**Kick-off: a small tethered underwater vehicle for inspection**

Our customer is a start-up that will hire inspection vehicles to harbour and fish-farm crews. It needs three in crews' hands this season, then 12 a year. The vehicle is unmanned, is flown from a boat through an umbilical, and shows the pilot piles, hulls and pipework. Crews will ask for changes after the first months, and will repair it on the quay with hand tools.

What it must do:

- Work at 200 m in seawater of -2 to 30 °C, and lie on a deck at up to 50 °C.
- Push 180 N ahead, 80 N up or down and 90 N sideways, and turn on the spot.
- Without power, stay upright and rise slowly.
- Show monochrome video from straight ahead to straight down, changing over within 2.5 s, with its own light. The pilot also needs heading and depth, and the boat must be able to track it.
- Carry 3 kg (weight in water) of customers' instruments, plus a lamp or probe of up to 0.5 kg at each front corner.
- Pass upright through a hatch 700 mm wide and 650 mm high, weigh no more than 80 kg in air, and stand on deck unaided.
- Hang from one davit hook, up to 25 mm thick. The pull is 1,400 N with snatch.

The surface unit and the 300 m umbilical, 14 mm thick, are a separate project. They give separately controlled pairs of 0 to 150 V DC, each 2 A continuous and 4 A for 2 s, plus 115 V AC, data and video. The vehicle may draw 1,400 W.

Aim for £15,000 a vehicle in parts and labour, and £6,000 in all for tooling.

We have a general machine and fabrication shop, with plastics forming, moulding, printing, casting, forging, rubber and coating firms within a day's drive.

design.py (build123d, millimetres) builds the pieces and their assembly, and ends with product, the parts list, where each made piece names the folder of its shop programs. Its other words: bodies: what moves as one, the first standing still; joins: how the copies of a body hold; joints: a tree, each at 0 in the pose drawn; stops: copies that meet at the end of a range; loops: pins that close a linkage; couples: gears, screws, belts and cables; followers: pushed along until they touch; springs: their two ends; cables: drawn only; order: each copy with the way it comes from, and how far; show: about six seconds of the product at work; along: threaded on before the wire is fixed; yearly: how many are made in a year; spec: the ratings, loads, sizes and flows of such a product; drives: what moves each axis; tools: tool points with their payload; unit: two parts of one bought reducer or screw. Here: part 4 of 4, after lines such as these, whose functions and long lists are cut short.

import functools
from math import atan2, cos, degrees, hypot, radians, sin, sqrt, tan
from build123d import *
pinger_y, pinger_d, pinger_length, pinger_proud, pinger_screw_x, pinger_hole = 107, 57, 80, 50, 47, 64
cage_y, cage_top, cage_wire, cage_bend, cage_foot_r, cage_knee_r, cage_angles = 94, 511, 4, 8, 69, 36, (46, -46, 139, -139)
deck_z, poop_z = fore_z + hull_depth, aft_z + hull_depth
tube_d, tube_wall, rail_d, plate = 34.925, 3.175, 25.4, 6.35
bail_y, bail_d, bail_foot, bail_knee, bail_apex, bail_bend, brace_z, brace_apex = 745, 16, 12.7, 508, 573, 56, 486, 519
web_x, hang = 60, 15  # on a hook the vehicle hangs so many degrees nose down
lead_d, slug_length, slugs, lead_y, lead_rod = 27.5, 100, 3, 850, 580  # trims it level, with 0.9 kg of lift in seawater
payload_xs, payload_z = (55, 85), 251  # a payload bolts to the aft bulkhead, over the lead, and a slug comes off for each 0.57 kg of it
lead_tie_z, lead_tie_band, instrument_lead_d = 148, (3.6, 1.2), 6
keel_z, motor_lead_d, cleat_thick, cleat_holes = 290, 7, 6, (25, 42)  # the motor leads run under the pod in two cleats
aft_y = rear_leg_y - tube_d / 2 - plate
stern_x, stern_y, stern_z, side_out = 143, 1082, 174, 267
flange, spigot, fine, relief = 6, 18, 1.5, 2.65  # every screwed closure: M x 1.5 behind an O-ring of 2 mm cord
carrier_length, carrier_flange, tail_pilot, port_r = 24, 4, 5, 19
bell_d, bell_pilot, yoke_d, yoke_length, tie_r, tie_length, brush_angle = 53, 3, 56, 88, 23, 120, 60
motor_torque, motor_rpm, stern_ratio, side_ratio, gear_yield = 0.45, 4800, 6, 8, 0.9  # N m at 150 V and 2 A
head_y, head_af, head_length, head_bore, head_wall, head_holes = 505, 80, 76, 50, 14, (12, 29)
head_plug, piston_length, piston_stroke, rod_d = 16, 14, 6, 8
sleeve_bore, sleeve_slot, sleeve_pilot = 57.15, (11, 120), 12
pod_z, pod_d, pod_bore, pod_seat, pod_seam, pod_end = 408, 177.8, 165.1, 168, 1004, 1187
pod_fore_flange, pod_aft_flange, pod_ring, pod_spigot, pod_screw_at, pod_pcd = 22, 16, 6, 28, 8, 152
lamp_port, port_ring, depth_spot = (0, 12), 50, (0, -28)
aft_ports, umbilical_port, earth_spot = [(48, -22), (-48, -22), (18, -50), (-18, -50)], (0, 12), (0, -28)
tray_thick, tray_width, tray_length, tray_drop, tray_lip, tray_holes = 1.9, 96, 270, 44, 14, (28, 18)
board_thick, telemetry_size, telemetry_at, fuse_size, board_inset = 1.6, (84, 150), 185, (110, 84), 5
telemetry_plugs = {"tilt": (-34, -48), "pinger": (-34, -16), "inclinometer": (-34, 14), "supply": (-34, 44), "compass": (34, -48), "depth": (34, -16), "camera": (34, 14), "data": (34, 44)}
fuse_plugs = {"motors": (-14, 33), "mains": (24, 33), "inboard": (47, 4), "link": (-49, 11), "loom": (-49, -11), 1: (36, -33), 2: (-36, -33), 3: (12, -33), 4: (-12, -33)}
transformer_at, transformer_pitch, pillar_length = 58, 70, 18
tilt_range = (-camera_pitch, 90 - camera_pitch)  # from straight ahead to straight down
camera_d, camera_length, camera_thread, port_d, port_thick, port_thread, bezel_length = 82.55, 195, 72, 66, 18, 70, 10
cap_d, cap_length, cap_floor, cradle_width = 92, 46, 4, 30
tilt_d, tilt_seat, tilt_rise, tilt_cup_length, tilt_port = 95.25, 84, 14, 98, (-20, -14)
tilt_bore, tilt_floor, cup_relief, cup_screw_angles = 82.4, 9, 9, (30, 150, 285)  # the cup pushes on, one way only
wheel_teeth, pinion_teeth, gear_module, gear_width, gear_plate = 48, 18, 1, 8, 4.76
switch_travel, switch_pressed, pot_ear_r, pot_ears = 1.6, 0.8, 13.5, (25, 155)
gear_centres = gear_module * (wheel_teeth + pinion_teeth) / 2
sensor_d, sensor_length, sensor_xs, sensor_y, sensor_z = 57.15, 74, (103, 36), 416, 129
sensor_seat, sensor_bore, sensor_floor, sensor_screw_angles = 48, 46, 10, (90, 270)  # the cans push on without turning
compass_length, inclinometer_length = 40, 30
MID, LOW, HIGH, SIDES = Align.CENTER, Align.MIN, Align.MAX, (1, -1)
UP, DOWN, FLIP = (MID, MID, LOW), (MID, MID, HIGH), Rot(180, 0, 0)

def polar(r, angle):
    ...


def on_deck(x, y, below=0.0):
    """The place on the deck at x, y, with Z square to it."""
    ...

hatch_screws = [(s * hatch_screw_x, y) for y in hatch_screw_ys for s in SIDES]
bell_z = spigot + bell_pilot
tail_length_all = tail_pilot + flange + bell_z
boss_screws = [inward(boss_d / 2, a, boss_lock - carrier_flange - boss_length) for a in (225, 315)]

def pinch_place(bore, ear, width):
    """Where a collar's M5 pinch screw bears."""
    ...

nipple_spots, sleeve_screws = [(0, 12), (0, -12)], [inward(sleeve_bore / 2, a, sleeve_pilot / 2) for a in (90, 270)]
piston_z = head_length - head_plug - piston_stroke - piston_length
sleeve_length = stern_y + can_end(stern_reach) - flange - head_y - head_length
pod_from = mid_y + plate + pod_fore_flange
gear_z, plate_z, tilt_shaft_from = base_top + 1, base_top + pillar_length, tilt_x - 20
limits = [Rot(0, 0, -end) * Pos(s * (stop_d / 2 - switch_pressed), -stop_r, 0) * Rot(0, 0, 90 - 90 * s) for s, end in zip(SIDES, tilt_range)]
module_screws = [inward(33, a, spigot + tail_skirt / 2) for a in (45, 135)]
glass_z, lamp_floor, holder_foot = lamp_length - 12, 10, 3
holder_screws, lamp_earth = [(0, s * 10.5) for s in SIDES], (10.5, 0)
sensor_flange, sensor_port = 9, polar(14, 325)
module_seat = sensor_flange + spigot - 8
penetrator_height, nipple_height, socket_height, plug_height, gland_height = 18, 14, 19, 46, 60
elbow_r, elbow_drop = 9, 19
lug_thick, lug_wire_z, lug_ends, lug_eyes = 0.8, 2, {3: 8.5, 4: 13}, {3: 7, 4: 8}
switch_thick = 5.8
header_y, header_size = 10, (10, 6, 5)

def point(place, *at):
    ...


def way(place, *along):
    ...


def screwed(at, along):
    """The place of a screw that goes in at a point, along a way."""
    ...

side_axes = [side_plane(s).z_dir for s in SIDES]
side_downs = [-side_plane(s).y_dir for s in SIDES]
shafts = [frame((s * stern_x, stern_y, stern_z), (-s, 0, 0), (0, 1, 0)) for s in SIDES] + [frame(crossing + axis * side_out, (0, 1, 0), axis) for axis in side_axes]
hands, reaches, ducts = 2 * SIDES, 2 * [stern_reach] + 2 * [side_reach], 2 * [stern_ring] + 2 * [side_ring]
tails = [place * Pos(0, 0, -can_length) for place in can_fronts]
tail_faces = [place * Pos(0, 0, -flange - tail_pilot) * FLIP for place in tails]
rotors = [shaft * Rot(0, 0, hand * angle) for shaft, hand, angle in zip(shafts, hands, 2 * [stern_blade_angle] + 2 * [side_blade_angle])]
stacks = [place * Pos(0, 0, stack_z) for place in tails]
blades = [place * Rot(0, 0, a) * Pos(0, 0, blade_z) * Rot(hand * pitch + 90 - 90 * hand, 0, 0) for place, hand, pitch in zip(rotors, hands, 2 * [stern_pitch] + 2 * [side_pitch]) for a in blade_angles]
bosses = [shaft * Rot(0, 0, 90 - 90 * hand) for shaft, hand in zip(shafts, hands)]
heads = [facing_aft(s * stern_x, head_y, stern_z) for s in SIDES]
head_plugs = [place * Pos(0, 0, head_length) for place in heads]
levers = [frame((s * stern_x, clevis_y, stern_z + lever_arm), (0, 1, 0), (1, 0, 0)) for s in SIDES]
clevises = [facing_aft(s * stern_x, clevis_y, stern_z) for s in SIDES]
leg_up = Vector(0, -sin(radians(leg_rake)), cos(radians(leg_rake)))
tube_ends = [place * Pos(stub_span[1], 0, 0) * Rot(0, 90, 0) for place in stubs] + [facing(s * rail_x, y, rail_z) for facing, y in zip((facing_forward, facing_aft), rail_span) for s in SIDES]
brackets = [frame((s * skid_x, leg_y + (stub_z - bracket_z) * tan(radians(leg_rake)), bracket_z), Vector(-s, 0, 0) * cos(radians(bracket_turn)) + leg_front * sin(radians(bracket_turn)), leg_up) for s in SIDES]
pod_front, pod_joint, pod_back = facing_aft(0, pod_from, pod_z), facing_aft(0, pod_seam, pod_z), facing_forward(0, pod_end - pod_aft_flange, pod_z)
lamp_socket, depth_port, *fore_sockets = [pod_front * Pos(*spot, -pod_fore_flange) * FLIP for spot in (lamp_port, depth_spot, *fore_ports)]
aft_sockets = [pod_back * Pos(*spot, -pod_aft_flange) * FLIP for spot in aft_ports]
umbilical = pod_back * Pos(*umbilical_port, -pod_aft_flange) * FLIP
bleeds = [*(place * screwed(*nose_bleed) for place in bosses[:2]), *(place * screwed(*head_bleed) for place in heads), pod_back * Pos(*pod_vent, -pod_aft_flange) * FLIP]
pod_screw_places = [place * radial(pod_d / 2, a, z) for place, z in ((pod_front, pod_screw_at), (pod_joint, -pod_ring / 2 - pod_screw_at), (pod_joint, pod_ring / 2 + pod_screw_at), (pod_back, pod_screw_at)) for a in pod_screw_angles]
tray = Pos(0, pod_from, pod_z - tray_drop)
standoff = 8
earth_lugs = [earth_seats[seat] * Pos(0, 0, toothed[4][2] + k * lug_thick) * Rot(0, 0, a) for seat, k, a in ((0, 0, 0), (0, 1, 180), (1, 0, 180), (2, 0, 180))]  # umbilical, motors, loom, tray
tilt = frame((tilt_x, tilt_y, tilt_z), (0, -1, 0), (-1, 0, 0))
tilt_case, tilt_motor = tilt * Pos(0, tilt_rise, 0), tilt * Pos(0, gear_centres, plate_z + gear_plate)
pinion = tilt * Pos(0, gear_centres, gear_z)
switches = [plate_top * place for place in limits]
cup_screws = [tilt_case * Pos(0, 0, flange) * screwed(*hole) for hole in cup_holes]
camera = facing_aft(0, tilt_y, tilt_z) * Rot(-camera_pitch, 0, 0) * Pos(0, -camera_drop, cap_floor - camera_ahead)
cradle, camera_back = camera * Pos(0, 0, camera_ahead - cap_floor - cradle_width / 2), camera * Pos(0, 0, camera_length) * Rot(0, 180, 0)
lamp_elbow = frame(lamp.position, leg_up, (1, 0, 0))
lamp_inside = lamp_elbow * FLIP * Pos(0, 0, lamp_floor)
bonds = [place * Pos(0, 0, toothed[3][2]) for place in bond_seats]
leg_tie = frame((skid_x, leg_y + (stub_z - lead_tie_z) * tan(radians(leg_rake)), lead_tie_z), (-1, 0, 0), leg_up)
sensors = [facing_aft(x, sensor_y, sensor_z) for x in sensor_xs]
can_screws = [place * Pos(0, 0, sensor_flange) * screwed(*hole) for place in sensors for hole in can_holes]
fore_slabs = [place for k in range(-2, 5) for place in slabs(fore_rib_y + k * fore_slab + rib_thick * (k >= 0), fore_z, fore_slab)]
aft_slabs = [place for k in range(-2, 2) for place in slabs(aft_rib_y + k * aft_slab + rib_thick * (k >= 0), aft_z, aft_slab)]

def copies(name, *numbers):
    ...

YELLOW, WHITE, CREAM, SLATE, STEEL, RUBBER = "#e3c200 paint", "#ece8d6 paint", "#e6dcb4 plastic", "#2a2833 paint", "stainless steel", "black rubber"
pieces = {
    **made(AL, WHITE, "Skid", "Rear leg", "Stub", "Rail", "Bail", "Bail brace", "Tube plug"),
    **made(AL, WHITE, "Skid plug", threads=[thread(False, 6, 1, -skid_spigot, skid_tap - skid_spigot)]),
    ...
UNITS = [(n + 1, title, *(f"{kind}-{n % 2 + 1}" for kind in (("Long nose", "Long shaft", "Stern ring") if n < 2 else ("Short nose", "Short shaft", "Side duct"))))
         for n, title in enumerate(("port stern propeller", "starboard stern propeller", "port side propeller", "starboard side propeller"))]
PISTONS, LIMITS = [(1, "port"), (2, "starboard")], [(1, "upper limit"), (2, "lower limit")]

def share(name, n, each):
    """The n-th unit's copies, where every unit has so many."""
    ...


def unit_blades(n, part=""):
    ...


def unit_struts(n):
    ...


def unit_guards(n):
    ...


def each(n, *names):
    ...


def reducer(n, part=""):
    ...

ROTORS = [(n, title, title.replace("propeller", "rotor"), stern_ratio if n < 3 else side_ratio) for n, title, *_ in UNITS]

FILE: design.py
bodies = {
    "frame": ["Mid bulkhead-1"],
    **{title: [shaft, reducer(n, " output"), *each(n, "Thrust bearing inner", "Circlip", "Drive pin", "Hub", "Hub nut", "Jam screw"), *unit_blades(n, " pin"), *share("Blade screw", n, 3), *unit_blades(n)] for n, title, _, shaft, _ in UNITS},
    **{rotor: [*each(n, "Rotor shaft", "Armature", "Armature key", "Tail bearing inner"), reducer(n, " input")] for n, _, rotor, _ in ROTORS},
    "camera": [*each(1, "Tilt shaft", "Tilt wheel", "Wheel pin", "Stop pin", "Potentiometer rotor", "Cradle", "Cradle screw", "Cradle lock", "Camera tube", "Camera port", "Port O-ring", "Camera bezel", "Camera tail", "Camera O-ring",
                     "Camera module", "Camera penetrator"), *copies("Module screw", 1, 2)],
    "lens cap": each(1, "Lens cap", "Cap O-ring"),
    "tilt pinion": each(1, "Tilt motor shaft", "Tilt pinion", "Pinion screw"),
    **{name: each(n, "Switch plunger") for n, name in LIMITS},
    **{f"{side} piston": each(n, "Piston", "Piston O-ring", "Piston rod", "Clevis", "Clevis pin", "Clevis clip") for n, side in PISTONS},
    **{f"{side} lever": each(n, "Level lever") for n, side in PISTONS},
}


def joined(how, first, *others):
    return [[first, other, how] for other in others]


fore_foam, aft_foam = copies("Fore foam", *range(1, len(fore_slabs) + 1)), copies("Aft foam", *range(1, len(aft_slabs) + 1))
aft_skirts = each(1, "Port skirt", "Starboard skirt")
# Welds are TIG, and glue is epoxy, or a retaining compound in the motors. Threads in metal take a removable thread-locker, all but those with a serrated washer, the bleed screws,
# and the closures that are opened for service (tail caps, seal carriers, camera tail and bezel, lamp ring). These are greased and tightened with a pin spanner, a tail cap to 30 N m, over four times its motor's peak.
joins = [
    *(join for n in (1, 2) for join in [
        *joined("weld", f"Skid-{n}", f"Rear leg-{n}", f"Stub-{n}", "Mid bulkhead-1", "Bridge-1"), *joined("weld", f"Rear leg-{n}", "Aft bulkhead-1", f"Pad-{n}"),
        *joined("weld", f"Rail-{n}", "Mid bulkhead-1", "Aft bulkhead-1", f"Thruster hanger-{n}", "Bail-1"), *joined("weld", f"Bracket strip-{n}", f"Bracket shelf-{n}"),
        *joined("weld", f"Bail stay-{n}", "Bail-1", f"Rail-{n}"), *joined("weld", f"Bail web-{n}", "Bail-1", "Bail brace-1"), *joined("tie", f"Can tie-{n}", f"Motor can-{n}"),
        *joined("glue", f"Stub-{n}", f"Tube plug-{n}"), *joined("glue", f"Rail-{n}", *copies("Tube plug", n + 2, n + 4)),
        *joined("clamp", f"Leg clamp-{n}", f"Skid-{n}", f"Bracket strip-{n}"),
        *joined("snap", f"Clevis pin-{n}", f"Clevis clip-{n}"), *joined("press", f"Lever block-{n}", f"Lever pin-{n}"),
        *joined("glue", "Upper shell-1", f"Fore rib-{n}", f"Aft rib-{n}", f"Aft band-{n}"),
        *joined("glue", f"Tail lap-{n}", "Upper shell-1", aft_skirts[n - 1]), *joined("glue", "Fore skirt-1", f"Fore rib-{n}"), *joined("glue", aft_skirts[n - 1], f"Aft rib-{n}", *aft_foam[n - 1::2]),
        *joined("glue", aft_foam[n - 3], f"Tail foam-{n}"), *joined("glue", f"Arch foam-{n}", aft_foam[n - 1], aft_skirts[n - 1])]),
    *joined("glue", "Nose lap-1", "Upper shell-1", "Fore skirt-1"), *joined("glue", "Fore skirt-1", *fore_foam), *joined("tie", "Cable tie-1", "Skid-1"),
    *joined("weld", "Bridge-1", "Tilt hanger-1"), *joined("weld", "Bail-1", "Bail brace-1"), *joined("glue", "Aft bulkhead-1", "Saddle liner-1"),
    *(join for n, _, _, shaft, duct in UNITS for join in [
        *joined("press", shaft, *each(n, "Thrust bearing inner", "Drive pin")), *joined("snap", shaft, f"Circlip-{n}"),
        *joined("press", *each(n, "Rotor shaft", "Tail bearing inner", "Armature key")), *joined("glue", *each(n, "Rotor shaft", "Armature")),
        *joined("press", *each(n, "Seal carrier", "Shaft seal")), *joined("clamp", *each(n, "Thruster collar", "Motor can")),
        *([pin, blade, "weld"] for pin, blade in zip(unit_blades(n, " pin"), unit_blades(n))),
        *(seam for strut in unit_struts(n) for seam in joined("weld", strut, f"Duct boss-{n}", duct) + joined("stake", strut, *unit_guards(n)))]),
    *joined("press", "Tray-1", *copies("Standoff", 1, 2, 3, 4), *copies("Clinch nut", 1, 2, 3)),
    *joined("press", "Tilt base-1", "Tilt seal-1", "Long bush-1"), *joined("press", "Gear plate-1", "Short bush-1"),
    *joined("press", "Tilt shaft-1", "Wheel pin-1"), *joined("press", "Tilt wheel-1", "Stop pin-1"), *joined("clamp", "Cradle-1", "Camera tube-1"),
    *joined("press", "Bulb holder-1", "Bulb-1"),  # its two pins sit in spring contacts
    *joined("clamp", "Lamp clamp-1", "Lamp body-1", "Stub-1"),
    *joined("glue", "Sensor cap-1", "Compass-1"), *joined("glue", "Sensor cap-2", "Inclinometer-1"),
    *joined("glue", "Upper shell-1", *each(1, "Fore skirt", "Port skirt", "Starboard skirt", "Port arch", "Starboard arch", "Fore band"), *fore_foam, *aft_foam, *copies("Cover nut", *range(1, 7)), *copies("Cage foot", *range(1, 6))),
    *(join for k, leg in enumerate(["Cage nose leg-1", *copies("Cage leg", 1, 2, 3, 4)], 1) for join in ([leg, f"Cage foot-{k}", "glue"], [leg, "Cage hub-1", "glue"])),
]

tilt_axis = {"at": point(tilt), "axis": [1, 0, 0]}
joints = [
    *({"name": title, "type": "hinge", "on": "frame", "moves": title, "at": point(shafts[n - 1]), "axis": way(shafts[n - 1])} for n, title, *_ in UNITS),
    *({"name": rotor, "type": "hinge", "on": "frame", "moves": rotor, "at": point(stacks[n - 1]), "axis": way(shafts[n - 1])} for n, _, rotor, _ in ROTORS),
    {"name": "camera tilt", "type": "hinge", "on": "frame", "moves": "camera", **tilt_axis, "range": list(tilt_range)},
    {"name": "tilt pinion", "type": "hinge", "on": "frame", "moves": "tilt pinion", "at": point(pinion), "axis": [1, 0, 0]},
    *({"name": name, "type": "slide", "on": "frame", "moves": name, "at": point(switches[n - 1]), "axis": way(switches[n - 1], 1, 0, 0), "range": [0, switch_travel]} for n, name in LIMITS),
    {"name": "lens cap", "type": "slide", "on": "camera", "moves": "lens cap", "at": point(camera), "axis": way(camera, 0, 0, -1), "range": [0, 70], "loose": True, "holds_by": ["Cap O-ring-1", "Camera tube-1"]},
    # A piston floats between its spring and the oil. Oil is pumped in at the fill valve until it runs clear from the bleed screws of the head, the stern nose and the side motor's seal carrier,
    # and then on, until the lever hangs plumb. The piston is then at mid-stroke, with 12 ml each way, which is 70 K of warming for the 230 ml of two motors; beyond that the relief valve opens.
    *({"name": f"{side} piston", "type": "slide", "on": "frame", "moves": f"{side} piston", "at": point(heads[n - 1]), "axis": [0, 1, 0], "range": [-piston_stroke, piston_stroke], "holds_by": "load"} for n, side in PISTONS),
    *({"name": f"{side} lever", "type": "hinge", "on": "frame", "moves": f"{side} lever", "at": point(levers[n - 1]), "axis": [1, 0, 0]} for n, side in PISTONS),
]


def put(names, toward=None, travel=40, **more):
    """A step of assembly: the copies come in from toward."""
    return {"put": [names] if isinstance(names, str) else list(names), **({"from": [round(v, 5) for v in toward], "travel": travel} if toward else {}), **more}


def along(place, sign=1):
    return way(place, 0, 0, sign)


def group(name, *steps):
    return {"group": name, "steps": list(steps)}


def wound(*names):
    return [put(name, in_place="wound") for name in names]


def opened(*names):
    """O-rings are stretched or folded into their grooves, and hose clips undone."""
    return [put(name, in_place="opened") for name in names]


def screws(names, places, travel=35):
    return [put(name, along(place), travel) for name, place in zip(names, places)]


X, Y, Z = Vector(1, 0, 0), Vector(0, 1, 0), Vector(0, 0, 1)


def ballast_steps(n):
    (aft_nut, fore_nut), (aft_washer, fore_washer) = share("Ballast nut", n, 2), share("Ballast washer", n, 2)
    strung = [aft_nut, aft_washer, *share("Ballast", n, slugs), fore_washer, fore_nut]
    return [group(f"ballast {n}", put(f"Skid plug-{n}"), put(f"Ballast rod-{n}", -Y), *(put(name, -Y, lead_rod) for name in strung)), put(f"@ballast {n}", Y, lead_rod + 50), put(f"Skid screw-{n}", Z)]


def bond_steps(n, toward):
    return [put(name, toward) for name in each(n, "Bonding washer", "Bonding lug", "Lug washer", "Bonding screw")]


def bleed_steps(n):
    return [put(name, along(bleeds[n - 1]), 20) for name in each(n, "Bleed seal", "Bleed screw")]


def motor_steps(n, nose, shaft):
    fore, aft = along(shafts[n - 1]), along(shafts[n - 1], -1)
    return [
        group(f"nose {n}", put(nose), *opened(f"Can O-ring-{2 * n - 1}"), *(bleed_steps(n) if n < 3 else ())),
        group(f"carrier {n}", put(f"Seal carrier-{n}"), put(f"Shaft seal-{n}", aft, 30), *opened(f"Carrier O-ring-{n}"), *(put(name, fore, 20) for name in each(n, "Carrier bleed seal", "Carrier bleed screw"))),
        group(f"rotor {n}", put(f"Rotor shaft-{n}"), put(f"Armature key-{n}", way(tails[n - 1], 1, 0, 0)), put(f"Armature-{n}", fore, 110), put(each(n, "Tail bearing inner", "Tail bearing outer"), aft)),
        group(f"tail {n}", put(f"Tail cap-{n}"), *opened(f"Can O-ring-{2 * n}"), put(f"Motor penetrator-{n}", aft), put(f"Motor nipple-{n}", aft), *bond_steps(n, fore), put(f"Brush ring-{n}", fore), put(share("Brush screw", n, 2), fore),
              put(f"@rotor {n}", fore), put(share("Tie rod", n, 2), fore, 110), put(f"Stator-{n}", fore, 130), put([reducer(n, part) for part in ("", " input", " output")], fore), put(share("Tie nut", n, 2), fore, 20)),
        group(f"motor {n}", put(shaft), put(f"@nose {n}", fore, 280), put(each(n, "Thrust bearing inner", "Thrust bearing outer"), fore, 110), put(f"Circlip-{n}", fore, 100), put(f"@carrier {n}", fore, 100),
              put(f"Motor can-{n}", aft), put(f"@tail {n}", aft, 160)),
    ]


def propeller_steps(n, duct):
    fore, aft, k = along(shafts[n - 1]), along(shafts[n - 1], -1), 3 * (n - 1)
    outward = [way(place, 1, 0, 0) for place in blades[k:k + 3]]
    return [
        group(f"duct {n}", put(f"Duct boss-{n}"), put(unit_struts(n), fore), put(duct, fore, 80), put(unit_guards(n), aft)),
        put(f"@duct {n}", fore, 180), *(put(name, along(bosses[n - 1] * screwed(*screw)), 150) for name, screw in zip(share("Boss screw", n, 2), boss_screws)),
        put(f"Drive pin-{n}", way(rotors[n - 1], 1, 0, 0), 30),
        *(group(f"blade {k + j}", put(pin), put(blade, out)) for j, (pin, blade, out) in enumerate(zip(unit_blades(n, " pin"), unit_blades(n), outward))),
        group(f"propeller {n}", put(f"Hub-{n}"), *(put(f"@blade {k + j}", out) for j, out in enumerate(outward)), put(share("Blade screw", n, 3), fore, 55)),
        put(f"@propeller {n}", fore, 150), put(f"Hub nut-{n}", fore, 45), put(f"Jam screw-{n}", fore, 20),
    ]


def stern_steps(n, s):
    return [
        group(f"piston {n}", put(f"Piston-{n}"), *opened(f"Piston O-ring-{n}"), put(f"Piston rod-{n}", -Y)),
        group(f"plug {n}", put(f"Head plug-{n}"), *opened(f"Plug O-ring-{n}"), put(share("Head nipple", n, 2), Y), put(f"Relief valve-{n}", Y)),
        group(f"stern unit {n}", put(f"Compensator head-{n}"), put(f"Rod bush-{n}", -Y), put(f"Piston spring-{n}", Y, 70), put(f"@piston {n}", Y, 120), put(f"@plug {n}", Y),
              put(f"Plug screw-{2 * n - 1}", Z), put(f"Plug screw-{2 * n}", -Z), put(f"Filler seal-{n}", -Z), put(f"Fill valve-{n}", -Z), *bleed_steps(n + 2), put(f"Clevis-{n}", -Y),
              put(f"Sleeve-{n}", Y), put(f"Sleeve screw-{2 * n - 1}", Z), put(f"Sleeve screw-{2 * n}", -Z), put(f"@motor {n}", Y),
              put(f"Thruster collar-{n}", Y, 290), put(f"Pinch screw-{n}", -Z), *opened(f"Can tie-{n}")),
        put(f"@stern unit {n}", path=[[-s * 45, 0, 0], [0, 0, -260]]), put(share("Collar screw", n, 2), Y),
        *(step for k in (n, n + 2) for step in (put(f"Head spacer-{k}", Z, 25), put(f"Head screw-{k}", -Y, 50))),
        put(f"Lever block-{n}", -Y), put(f"Mark screw-{n}", X * s, 25), put(copies("Block screw", n, n + 2), Y, 26), put(f"Level lever-{n}", -Y), put(f"Lever pin-{n}", X * s, 45), put(f"Clevis pin-{n}", X * s, 20), put(f"Clevis clip-{n}", -Z, 15),
    ]


tilt_in, camera_out = along(tilt), along(camera, -1)
order = [
    put("Mid bulkhead-1"), put(copies("Rail", 1, 2), Y, 20), put("Aft bulkhead-1", Y, 20), put(copies("Skid", 1, 2), -Y, 20),
    put(copies("Rear leg", 1, 2), Z, 30), put(copies("Pad", 1, 2), Z), put("Stub-1", -X), put("Stub-2", X), put("Bridge-1", Z), put("Tilt hanger-1", -Z),
    *(put(f"Thruster hanger-{n}", down) for n, down in zip((1, 2), side_downs)),
    group("bail", put("Bail-1"), put("Bail brace-1", -Z, 190), put(copies("Bail web", 1, 2), -Y, 20)), put("@bail", Z), put(copies("Bail stay", 1, 2), -Y + Z, 30),
    *ballast_steps(1), *ballast_steps(2), *screws(copies("Tube plug", *range(1, 7)), tube_ends),
    put(copies("Anode washer", 1, 2), Y), put(copies("Anode", 1, 2), Y), put(copies("Anode screw", 1, 2), -Y), *wound("Saddle liner-1"),
    put("Lead cleat-1", Y), put(copies("Cleat bolt", 1, 2), Y), put(copies("Cleat nut", 1, 2), -Y),
    *(step for n, _, nose, shaft, _ in UNITS for step in motor_steps(n, nose, shaft)),
    *(step for n, axis in zip((3, 4), side_axes) for step in (put(f"Thruster collar-{n}", axis), put(share("Collar screw", n, 2), -axis))),
    *stern_steps(1, 1), *stern_steps(2, -1),
    *(step for n, axis in zip((3, 4), side_axes) for step in (put(f"@motor {n}", axis, 230), put(f"Pinch screw-{n}", -Y))),
    *propeller_steps(1, "Stern ring-1"), *propeller_steps(2, "Stern ring-2"),

    group("tray", put("Tray-1"), put(copies("Standoff", 1, 2, 3, 4), -Z), put(copies("Clinch nut", 1, 2, 3), -Z), *(put(name, Z) for name in ("Earth lock washer-3", "Earth lug-4", "Earth screw-3"))),
    group("coupling", put("Pod coupling-1"), *opened("Pod O-ring-2", "Pod O-ring-3")),
    group("pod body", put("Pod fore cap-1"), *opened("Pod O-ring-1"), put("Lamp socket-1", -Y), put(copies("Socket", *range(1, 6)), -Y), put("Depth transducer-1", -Y), put("@tray", Y), put(copies("Tray screw", 1, 2), Y),
          put("Transformer-1", Z, 20), put(copies("Transformer screw", 1, 2), Z, 100), put("Telemetry board-1", Z), put(copies("Board screw", 1, 2, 3, 4), Z),
          put("Pod main tube-1", Y, 290), put("@coupling", Y), put("Pod aft tube-1", Y)),
    # The tray's loom now hangs 200 out of the aft mouth. Its mains and data plugs go on the fuse board and its earth lug under a screw of its own, and then the cap is pushed home.
    group("pod stern", put("Pod aft cap-1"), *opened("Pod O-ring-4"), put(copies("Socket", 6, 7, 8, 9), Y), put("Umbilical gland-1", Y), *(put(name, -Y) for name in ("Earth lock washer-1", *copies("Earth lug", 1, 2), "Earth screw-1")),
          put(copies("Pillar", 1, 2, 3, 4), -Y), put("Fuse board-1", -Y), put(copies("Pillar screw", 1, 2, 3, 4), -Y), *(put(name, -Y) for name in ("Earth lock washer-2", "Earth lug-3", "Earth screw-2"))),
    group("pod", put("@pod body"), put("@pod stern", Y),
          *(put(name, along(place), 20) for k, place in enumerate(pod_screw_places, 1) if k != 3 for name in each(k, "Pod washer", "Pod screw")), *bleed_steps(5)),
    put("@pod", Y, 700), put("Pod washer-3", -Z, 20), put("Pod screw-3", -Z, 20), *(put(copies(name, 1, 2, 3, 4), -Y) for name in ("Pod bolt washer", "Pod bolt")),
    put("Lamp plug-1", -Y), put(copies("Plug", *range(1, 6)), -Y), put(copies("Plug", 6, 7, 8, 9), Y), put("Lead cleat-2", Y, 25), put(copies("Cleat screw", 1, 2), Y),

    group("tilt shaft", put("Tilt shaft-1"), put("Tilt wheel-1", tilt_in), put("Wheel pin-1", way(tilt, 1, 0, 0)), put("Stop pin-1", tilt_in)),
    group("gear plate", put("Gear plate-1"), put("Short bush-1", X), put(each(1, "Tilt motor", "Tilt motor shaft"), tilt_in), put(copies("Motor screw", 1, 2), X), put("Tilt pinion-1", X), put("Pinion screw-1", way(tilt, 1, 0, 0), 15)),
    group("tilt cup", put("Tilt cup-1"), put("Tilt penetrator-1", tilt_in)),
    group("tilt unit", put("Tilt base-1"), *opened("Tilt O-ring-1"), put("Long bush-1", tilt_in), put("Tilt seal-1", X), put("@tilt shaft", tilt_in, 115), put(copies("Pillar", 5, 6, 7, 8), tilt_in), put("@gear plate", tilt_in),
          put(copies("Pillar screw", 5, 6, 7, 8), tilt_in), put(each(1, "Potentiometer", "Potentiometer rotor"), tilt_in), put(copies("Potentiometer screw", 1, 2), tilt_in),
          *(put(each(n, "Limit switch", "Switch plunger"), tilt_in) for n, _ in LIMITS), put(copies("Switch screw", 1, 2, 3, 4), tilt_in), put("@tilt cup", tilt_in, 100), *screws(copies("Cup screw", 1, 2, 3), cup_screws, 20)),
    put("@tilt unit", path=[[0, 60, 0], [0, 0, -120], [70, 0, 0], [0, 0, -240]]), *(put(copies(name, 1, 2, 3), X) for name in ("Tilt washer", "Tilt screw")), put("Cradle-1", X, 50), put("Cradle lock-1", way(camera, 0, 1, 0), 15),
    group("camera port", put("Camera port-1"), *opened("Port O-ring-1")),
    group("camera tail", put("Camera tail-1"), *opened("Camera O-ring-1"), put("Camera penetrator-1", along(camera)), put("Camera module-1", camera_out), *screws(copies("Module screw", 1, 2), [camera_back * screwed(*screw) for screw in module_screws], 15)),
    group("camera", put("Camera tube-1"), put("@camera port", camera_out), put("Camera bezel-1", camera_out), put("@camera tail", along(camera), 165)),
    put("@camera", camera_out, 230), put("Cradle screw-1", along(cradle * pinch_place(camera_d, -90, cradle_width)), 25),
    group("lamp", put("Lamp body-1"), put("Lamp penetrator-1", X), *bond_steps(5, -X), put("Bulb holder-1", -X), put(copies("Holder screw", 1, 2), -X), put("Bulb-1", -X),
          *opened("Lamp O-ring-1"), put("Glass seat-1", -X, 60), put("Lamp glass-1", -X, 60), put("Glass washer-1", -X, 60), put("Lamp ring-1", -X, 65)),
    put("@lamp", -Y, 90), *opened("Lamp clamp-1", "Cable tie-1"), group("lens cap", put("Lens cap-1"), *opened("Cap O-ring-1")), put("@lens cap", camera_out, 70),
    *(step for n, module in ((1, "Compass-1"), (2, "Inclinometer-1")) for step in (
        group(f"sensor can {n}", put(f"Sensor can-{n}"), put(f"Sensor penetrator-{n}", Y)),
        group(f"sensor {n}", put(f"Sensor cap-{n}"), *opened(f"Sensor O-ring-{n}"), put(module, Y), put(f"@sensor can {n}", Y, 70), *screws(share("Can screw", n, 2), can_screws[2 * n - 2:], 20)))),
    put("Sensor hanger-1", -Y), put(copies("Hanger screw", 1, 2), path=[[0, -110, 0], [0, 0, -260]]), put(copies("Hanger nut", 1, 2), Y, 20), put("@sensor 1", -Z, 130), put("@sensor 2", -Z, 130), put(copies("Sensor screw", 1, 2, 3, 4), -Y, 20),
    *(step for n, place in zip((1, 2), brackets) for step in (
        group(f"bracket {n}", put(f"Bracket strip-{n}"), put(f"Bracket shelf-{n}", way(place, 1, 0, 0)), put(f"Bracket swivel-{n}", leg_up, 15), put(f"Swivel screw-{n}", leg_up, 20), put(f"Swivel nut-{n}", -leg_up, 15)),
        put(f"@bracket {n}", way(place, 1, 0, 0)), *opened(f"Leg clamp-{n}"))),

    group("cage", put("Cage hub-1"), *(put(leg, (*polar(1, a - 90), 0)) for leg, a in zip(["Cage nose leg-1", *copies("Cage leg", 1, 2, 3, 4)], (0, *cage_angles)))),
    group("pinger", put("Pinger socket-1"), put("Pinger-1", Z, 30), put("Pinger lock-1", Y, 15)),
    group("body", put("Upper shell-1"), *(put(f"Cover nut-{k}", along(on_deck(*spot), -1)) for k, spot in enumerate(hatch_screws, 1)),
          put(copies("Pinger washer", 1, 2), -Z), put("@pinger", -Z, 120), put(copies("Pinger washer", 3, 4), Z), put(copies("Pinger screw", 1, 2), Z), put(copies("Cage foot", *range(1, 6)), Z), put("@cage", Z, 90),
          *(put(arch, path=[[round(v, 3) for v in axis * -40], [0, 0, -260]]) for arch, axis in zip(each(1, "Port arch", "Starboard arch"), side_axes)),
          put(["Nose lap-1", *copies("Tail lap", 1, 2)], -Z, 120), put(copies("Fore rib", 1, 2) + copies("Aft rib", 1, 2), -Z, 120), *(put(names[k:k + 2], -Z, 120) for names in (fore_foam, aft_foam + copies("Tail foam", 1, 2) + copies("Arch foam", 1, 2)) for k in range(0, len(names), 2)),
          put("Fore skirt-1", -Z, 120), put(aft_skirts, -Z, 120), *wound("Fore band-1", "Aft band-1", "Aft band-2")),
    put("@body", Z, 350), *(step for name in ("Body washer", "Body bolt") for step in (put(copies(name, 1, 2), -Z, 380), *(put(f"{name}-{n}", path=[[0, 0, -110], [0, 50, 0], [s * 220, 0, 0]]) for n, s in zip((3, 4), SIDES)))),
    *propeller_steps(3, "Side duct-1"), *propeller_steps(4, "Side duct-2"),
    put("Hatch cover-1", Z, 90), *screws(copies("Cover screw", *range(1, 7)), [on_deck(*spot) for spot in hatch_screws]), put("Cage stay-1", -Y, 180), put("Stay screw-1", Z, 15),
]


def lead(d, finish, *corners, body="frame"):
    """A cable through corners, each rounded to 3.5 diameters."""
    corners, r = [Vector(c) for c in corners], 3.5 * d
    ways = [(b - a).normalized() for a, b in zip(corners, corners[1:])]
    marks = [(corners[0], ways[0])]
    for corner, into, out in zip(corners[1:], ways, ways[1:]):
        half = radians(into.get_angle(out)) / 2
        marks += [(corner - into * r * tan(half), into), *[(corner + (out - into).normalized() * r * (1 / cos(half) - 1), (into + out).normalized())] * (half > 0.5), (corner + out * r * tan(half), out)]
    marks.append((corners[-1], ways[-1]))
    marks = [mark for mark, after in zip(marks, marks[1:]) if (after[0] - mark[0]).length > 0.3 * d] + marks[-1:]
    return {"d": d, "finish": finish, "through": [[body, [round(v, 2) for v in at], [round(v, 4) for v in toward]] for at, toward in marks]}


def draped(cable, *points):
    """The cable carried on in a free curve."""
    points = [Vector(p) for p in (cable["through"][-1][1], *points)]
    ways = [((b - a).normalized() + (c - b).normalized()).normalized() for a, b, c in zip(points, points[1:], points[2:])] + [(points[-1] - points[-2]).normalized()]
    return {**cable, "through": cable["through"] + [["frame", list(at), [round(v, 4) for v in toward]] for at, toward in zip(points[1:], ways)]}


def at(place, *points):
    return [point(place, *p) for p in points]


def out_of(place, *distances):
    return [point(place, 0, 0, z) for z in distances]


ORANGE, RED, BLUE, GREY, GREEN, HOSE = "#c8401c plastic", "red plastic", "blue plastic", "grey plastic", "green plastic", "#30302c plastic"
BROWN, SHEATHED = "brown plastic", "white plastic"
plug_from, jacket_end = socket_height, 3
tilt_socket, pinger_plug, camera_socket, level_socket, compass_socket = fore_sockets
umbilical_cable = draped(
    lead(14, ORANGE, *out_of(umbilical, -pod_aft_flange - jacket_end, gland_height + 30)),
    (-25, 1326, 421), (-80, 1346, 425), (-145, 1325, 434), (-188, 1265, 453), (-193, 1246, 460), (-199, 1200, 476), (-200, 1176, 482), (-200, 1044, 508), (-205, 874, 512), (-235, 711, 503), (-285, 633, 472), (-322, 570, 420),
    (-360, 470, 290), (-395, 385, 110), (-370, 380, 28), (-315, 330, 7), (-246, 200, 7), (-215, 58, 7), (-249, -58, 7), (-329, -141, 7), (-457, -139, 7), (-641, -37, 7), (-761, 83, 7), (-787, 184, 7), (-768, 273, 7),
    (-673, 324, 7), (-560, 340, 9), (-520, 385, 60), (-561, 388, 139), (-674, 320, 201), (-755, 252, 192), (-826, 176, 137), (-835, 122, 60), (-775, 150, 26), (-710, 235, 50), (-672, 330, 139), (-640, 385, 215))

umbilical_grip = {"d": 15.5, "finish": STEEL, "through": [["frame", point(umbilical, 0, 0, gland_height), along(umbilical)], *umbilical_cable["through"][1:9]]}  # a braided stocking, which hands the pull to the gland
grip_whipping = {"d": 17, "finish": "#d8cc20 plastic", "through": umbilical_cable["through"][6:8]}  # tape, which keeps the stocking from creeping back


def motor_lead(n):
    """From an after plug, under the pod and through the aft bulkhead's window, to a motor's brush ring."""
    s, socket, gland = hands[n], aft_sockets[n], tail_faces[n] * Pos(port_r, 0, 0)
    x, turn_y, corner = socket.position.X, pod_end + plug_height + 30, Vector(point(gland, 0, 0, penetrator_height + 27))
    inboard = [(x, 770, keel_z), (s * 66, corner.Y, stern_z)] if n < 2 else [(x, 800, keel_z), (corner.X, 720, corner.Z)]
    return lead(motor_lead_d, RUBBER, *out_of(socket, plug_from, turn_y - pod_end), (x, turn_y, keel_z), *inboard, corner, point(gland, 0, 0, 4 - tail_length_all))


def brush_wires(n):
    ring_top = tails[n] * Pos(0, 0, bell_z + 3)
    plus, minus = (tuple(Vector(polar(s * port_r, brush_angle)) + polar(4.5, brush_angle - 90))[:2] for s in SIDES)
    return [lead(1.4, RED, *at(ring_top, (port_r, 1.5, -7), (port_r, 1.5, 6), (*plus, 6))),
            lead(1.4, "black plastic", *at(ring_top, (port_r + 1.5, -1, -7), (port_r + 1.5, -1, 9), (*polar(17, -35), 9), (*polar(18, -75), 9), (*minus, 9))),
            lead(1.4, GREEN, *at(bonds[n], (0, 16, -4), (0, 16, lug_wire_z), (0, lug_ends[3], lug_wire_z)))]


def oil_hoses(n, s):
    """A compensator feeds the stern motor behind it, by a hose with a slack bow, and the side motor through the sleeve's window."""
    upper, lower = (head_plugs[n] * Pos(*spot, sleeve_pilot) for spot in nipple_spots)
    stern, side = (tail_faces[k] * Pos(-port_r, 0, 0) for k in (n, n + 2))
    window, bend = Vector(point(lower, 0, 0, 42)), Vector(point(side, 0, 0, 36))
    return [lead(6, HOSE, *out_of(upper, nipple_height, 34), point(head_plugs[n], -s * 8, -24, sleeve_length / 2), *out_of(stern, 34, nipple_height)),
            lead(6, HOSE, point(lower, 0, 0, nipple_height), window, (s * 72, window.Y, window.Z), (bend.X, bend.Y, 125), bend, point(side, 0, 0, nipple_height))]


def sensor_lead(n, socket):
    gland, plug = sensors[n] * Pos(*sensor_port, sensor_flange + sensor_length), Vector(point(socket, 0, 0, plug_height + 28))
    back = Vector(point(gland, 0, 0, penetrator_height + 24))
    return lead(6, RUBBER, point(socket, 0, 0, plug_from), plug, (back.X, plug.Y, 280), (back.X, back.Y, 280), back, point(gland, 0, 0, 1 - sensor_floor))


def sensor_slack(n, length):
    """The lead's cores make a slack turn behind the module, so that the can stands 100 off while they are plugged in."""
    place, floor, level = sensors[n], sensor_flange + sensor_length - sensor_floor, module_seat + length + header_size[2] / 2
    turn = [["frame", point(place, *polar(19, a), floor - 6 + (level - floor + 6) * (a - 10) / 360), way(place, *polar(1, a + 90), 0)] for a in range(10, 371, 45)]
    return {"d": 2, "finish": GREY, "through": [["frame", point(place, *sensor_port, floor + 1), along(place, -1)], *turn, ["frame", point(place, header_size[0] / 2, header_y, level), way(place, -1, 0, 0)]]}


camera_gland, tilt_gland = camera_back * Pos(0, 0, -flange) * FLIP, tilt_case * Pos(*tilt_port, flange + tilt_cup_length)
camera_lead = lead(6, RUBBER, *out_of(camera_socket, plug_from, 100), (0, 384, 330))
camera_lead["through"] += [["frame", [-20, 350, 235], [-0.3, -0.95, 0]], *lead(6, RUBBER, *out_of(camera_gland, penetrator_height + 4, -flange - spigot), body="camera")["through"]]
tied = (tube_d + instrument_lead_d) / 2
lamp_loop = [*at(leg_tie, (tied, -46, 140), (tied, -46, -24), (tied, 0, -24), (tied, 0, 9)), *at(lamp_elbow, (-elbow_drop - 8, 0, 6 + elbow_r), (-elbow_drop, 0, 6 + elbow_r))]

telemetry_top, fuse_top = tray * Pos(0, telemetry_at, standoff + board_thick), pod_back * Pos(0, 0, pillar_length + board_thick)
coil = tray * Pos(0, transformer_at, tray_thick + 40)


def to_telemetry(name, *run, d=3, finish=GREY):
    """A bundle in the pod, which comes down on its plug on the telemetry board."""
    spot = Vector(point(telemetry_top, *telemetry_plugs[name], 0))
    return lead(d, finish, *run, (spot.X, spot.Y, Vector(run[-1]).Z), spot)


def round_board(name, start, edge, d, finish, depth=jacket_end):
    """A bundle from the aft cap, round the fuse board's edge and down on its plug."""
    x, y = fuse_plugs[name]
    return lead(d, finish, *at(pod_back, (*start, depth), (*start, depth + 11), (*edge, depth + 11), (*edge, 48), (x, y, 48)), point(fuse_top, x, y, 0))


def slack(x, y, step):
    """A fold in a run through the pod, so that the aft cap stands 200 off while it is plugged in or unplugged."""
    return at(pod_back, (x, y, 300), (x, y + step, 300), (x, y + step, 200), (x, y + 2 * step, 200), (x, y + 2 * step, 315))

def from_lug(n, *run):
    """Out of an earth lug's barrel, and on in that lug's coordinates."""
    return at(earth_lugs[n], (0, lug_ends[4], lug_wire_z), *run)


mains_run = [point(fuse_top, *fuse_plugs["inboard"], 0), *slack(*fuse_plugs["inboard"], 20)]
cup_floor, coil_r, coil_z = flange + tilt_cup_length - tilt_floor, 37, 62
tilt_coil = {"d": 4, "finish": GREY, "through": [["frame", point(tilt_case, *tilt_port, cup_floor - 9), along(tilt, -1)],
                                                 *(["frame", point(tilt_case, *polar(coil_r, a), coil_z + (555 - a) / 35), way(tilt_case, *polar(1, a + 90), 0)] for a in range(285, 556, 45))]}


def in_cup(d, finish, *run):
    """A core of the tilt lead, from the end of the slack turn that lets the cup stand 150 off while it is wired."""
    _, start, toward = tilt_coil["through"][-1]
    return lead(d, finish, start, Vector(start) + Vector(toward) * 8, *at(tilt, *run))


# Supply rails, all from the surface unit's isolating transformer through the umbilical:
#   4 x 0 to 150 V DC at the motor, 2 A each (4 A peak): a thyristor controller for each thruster -> its 2 A thermal trip -> 1 mm2 pair -> its T2.5A fuse on the fuse board -> after socket -> 7 mm lead -> brushes.
#     A controller gives 4 A for 2 s at most, and holds the RMS current to the motor's rated 2 A, so a fouled or jammed propeller puts no more than the rated 74 W into its winding, and can be reversed clear.
#     The trip backs the limit up, and is reset at the surface. The fuse in the pod opens only on a short in a lead or a motor.
#   0 to 115 V AC, 1.3 A: the surface unit's lamp switch and dimmer -> a pair of its own -> lamp fuse -> the large fore socket -> 6 mm lead -> 150 W bulb. The lamp needs the water to cool it, and stays off on deck.
#   115 V AC, 0.3 A: its own pair -> transformer fuse -> transformer
#   16 V AC, 1.5 A: transformer -> telemetry board, which makes 12 V DC (tilt motor, camera, pinger, compass, inclinometer, transducer) and 5 V (logic, potentiometer)
# Tilt motor: the board's H-bridge -> tilt lead; the same lead brings the potentiometer to an analogue input and the two limit switches to digital inputs.
# Compass, inclinometer and depth transducer: each by its own lead to an analogue input. Commands and readings: RS-485 on a twisted pair. Video: coaxial core, camera to surface.
#   Both pass through two headers on the fuse board, so that the aft cap unplugs at its own end.
# Stop: the surface unit's latching stop button and insulation monitor each drop the main contactor, which cuts every core. No axis has a brake.
# Earth: the umbilical's screen goes to a screw in the aft cap, and from there green cores go to a screw in each motor; from a second screw in the cap one goes to the tray and on to the lamp.
#   Serrated washers bond the pod's tubes to its caps and coupling, the pod and the tilt drive to the frame, and the frame to the anodes. Each lies on a spot that is masked from anodising and paint.
# The leads are tied to the frame with cable ties, of which three are drawn, and the camera's has a slack loop
cables = [
    umbilical_cable, umbilical_grip, grip_whipping,
    *(motor_lead(n) for n in range(4)), *(wire for n in range(4) for wire in brush_wires(n)), *(hose for n, s in enumerate(SIDES) for hose in oil_hoses(n, s)),
    sensor_lead(0, compass_socket), sensor_lead(1, level_socket), sensor_slack(0, compass_length), sensor_slack(1, inclinometer_length), camera_lead,
    lead(6, RUBBER, *out_of(pinger_plug, plug_from, 110), (-70, 300, 392), (-70, pinger_y, 392), (0, pinger_y, 392), (0, pinger_y, deck_z + pinger_proud - pinger_length)),
    lead(6, RUBBER, *out_of(tilt_socket, plug_from, 90), (-85, 330, tilt_gland.position.Z), (tilt_gland.position.X - 41, 220, tilt_gland.position.Z), *out_of(tilt_gland, 41, -tilt_floor - 9)), tilt_coil,
    lead(6, RUBBER, *out_of(lamp_socket, plug_from, 70), (100, 250, 312), *lamp_loop),
    *(lead(1.4, finish, *at(lamp_elbow, (-elbow_drop, y, 6 + elbow_r), (0, y, 6 + elbow_r), (0, y, -lamp_floor - 4))) for y, finish in ((1.5, "brown silicone"), (-1.5, "blue silicone"))),
    lead(1.4, "green silicone", *at(lamp_elbow, (-elbow_drop, 0, 6 + elbow_r), (-2.2, 0, 6 + elbow_r)), *at(lamp_inside, (-2.2, 0, lug_wire_z), (lamp_earth[0] - lug_ends[3], 0, lug_wire_z))),
    *(in_cup(1.2, finish, (x, -3, coil_z), (x, 8, coil_z + 24), (x, gear_centres - 11, coil_z + 24)) for x, finish in ((-7, RED), (-4, "black plastic"))),
    *(in_cup(1, GREY, (-8, y, coil_z), (-8, y, plate_z + gear_plate + 8)) for y in (-1.2, 0, 1.2)),
    *(in_cup(1, GREY, (*tag[:2], coil_z), tag) for place in limits for tag in at(Pos(0, 0, plate_z + gear_plate) * place, (3.2, -5.2, switch_thick), (3.2, 5.2, switch_thick))),
    *(to_telemetry(name, *out_of(socket, -15, -pod_fore_flange - 100)) for name, socket in (("tilt", tilt_socket), ("pinger", pinger_plug), ("inclinometer", level_socket), ("compass", compass_socket), ("camera", camera_socket))),
    to_telemetry("depth", *out_of(depth_port, -15, -pod_fore_flange - 16), *at(pod_front, (-34, depth_spot[1], 16), (-34, depth_spot[1], 100), (-34, 0, 130))),
    *(to_telemetry("supply", *at(coil, (x, 0, 0), (x, 0, 22), (x, 60, 22)), d=1.8, finish=finish) for x, finish in ((-17, ORANGE), (-21, ORANGE))),
    round_board("link", (-4, 9.5), (-62, -8), 3, GREY), to_telemetry("data", point(fuse_top, *fuse_plugs["loom"], 0), *slack(*fuse_plugs["loom"], 24), point(pod_back, 34, 8, 380)),
    round_board("motors", (-3.5, 13), (-14, 56), 3, RED), round_board("mains", (3.5, 13), (20, 54), 2.6, SHEATHED), round_board("mains", (4.5, 10), (28, 53), 2.6, SHEATHED),
    *(round_board(n + 1, port, (fuse_plugs[n + 1][0], -55) if n < 2 else (port[0], -55), 2.6, RED, -1) for n, port in enumerate(aft_ports[:2])),
    *(lead(2.6, RED, *at(pod_back, (*port, -1), (*port, 48), (*fuse_plugs[n + 3], 48)), point(fuse_top, *fuse_plugs[n + 3], 0)) for n, port in enumerate(aft_ports[2:])),
    lead(1.8, GREEN, *at(pod_back, (0, 9, jacket_end), (0, 9, 10), (0, 1, 10), (0, -8, 2.5)), *from_lug(0)),
    *(lead(1.4, GREEN, *from_lug(1, (0, 17, lug_wire_z), (0, 22, 9)), *at(pod_back, (x, y + 2.5, 11), (x, y + 2.5, -1))) for x, y in aft_ports),
    lead(1.8, GREEN, *from_lug(2, (0, 22, lug_wire_z), (0, 22, 60)), point(pod_back, 36, -30, 110), *slack(36, -30, 24), *from_lug(3, (0, 28, lug_wire_z), (0, 28, 60))[::-1]),
    lead(1.4, GREEN, *from_lug(3, (0, 34, lug_wire_z), (4, 46, 72)), *at(lamp_socket, (2, 0, -42), (2, 0, -15))),
    lead(2.6, SHEATHED, *mains_run, (20, pod_from + 300, 446), *out_of(lamp_socket, -pod_fore_flange - 150, -15)),
    *(lead(1.8, finish, *mains_run, (x, pod_from + 300, 430), *at(coil, (x, 0, 24), (x, 0, 0))) for x, finish in ((17, BROWN), (21, BLUE))),
]
propellers = [title for _, title, *_ in UNITS]


def thrust(*turns):
    return {title: -360 * hand * n for title, hand, n in zip(propellers, hands, turns)}


product = {
    "name": "Sea Pup tethered underwater inspection vehicle",
    "yearly": 12,
    "pieces": pieces,
    "bodies": bodies,
    "joins": joins,
    "joints": joints,
    "stops": [{"joint": f"{side} piston", "at": at, "between": each(n, "Piston", stop)} for n, side in PISTONS for at, stop in ((-piston_stroke, "Compensator head"), (piston_stroke, "Head plug"))],
    "loops": [{"between": [f"{side} lever", f"{side} piston"], "type": "slot", "at": point(clevises[n - 1]), "axis": [1, 0, 0], "along": [0, 0, 1]} for n, side in PISTONS],
    "couples": [{"follows": "tilt pinion", "drive": "camera tilt", "ratio": -wheel_teeth / pinion_teeth, "between": ["Tilt pinion-1", "Tilt wheel-1"]},
                *({"follows": rotor, "drive": title, "ratio": ratio, "between": [reducer(n, " input"), reducer(n, " output")], "unit": True} for n, title, rotor, ratio in ROTORS)],
    "followers": [{"joint": name, "between": [f"Switch plunger-{n}", "Stop pin-1"], "toward": -1} for n, name in LIMITS],
    "springs": [{"copy": f"Piston spring-{n}", "from": ["frame", point(heads[n - 1], 0, 0, head_wall)], "to": [f"{side} piston", point(heads[n - 1], 0, 0, piston_z)]} for n, side in PISTONS],
    "drives": [*({"joint": title, "by": each(n, "Stator", "Armature"), "rated": round(motor_torque * ratio * gear_yield, 1), "peak": round(2 * motor_torque * ratio * gear_yield, 1), "speed": 6 * motor_rpm / ratio} for n, title, _, ratio in ROTORS),
               {"joint": "camera tilt", "by": each(1, "Tilt motor", "Tilt motor shaft"), "rated": 3, "peak": 5, "speed": 45}],
    "tools": [{"on": "Aft bulkhead-1", "at": [0, aft_y, payload_z], "payload_kg": 3}],
    "cables": cables,
    "order": order,
    "show": [
        {"move": {"lens cap": 70}, "seconds": 0.6},
        {"light": True, "move": {**thrust(0, 0, 3, 3), "camera tilt": tilt_range[1]}, "seconds": 1.6},
        {"move": {**thrust(4, 4, 4, 4), "camera tilt": tilt_range[0]}, "seconds": 2.2},
        {"move": {**thrust(7, 1, 7, 1), "camera tilt": 0}, "seconds": 1.8},
    ],
    "spec": {"size": [630, 1250, 565], "grams": 70000, "volts": 150, "watts": 1400, "ip": 68,
             "loads": [{"on": "Bail-1", "newtons": 1400, "way": way(Rot(-hang, 0, 0)), "at": [0, bail_y, bail_apex - 13]}]},
}
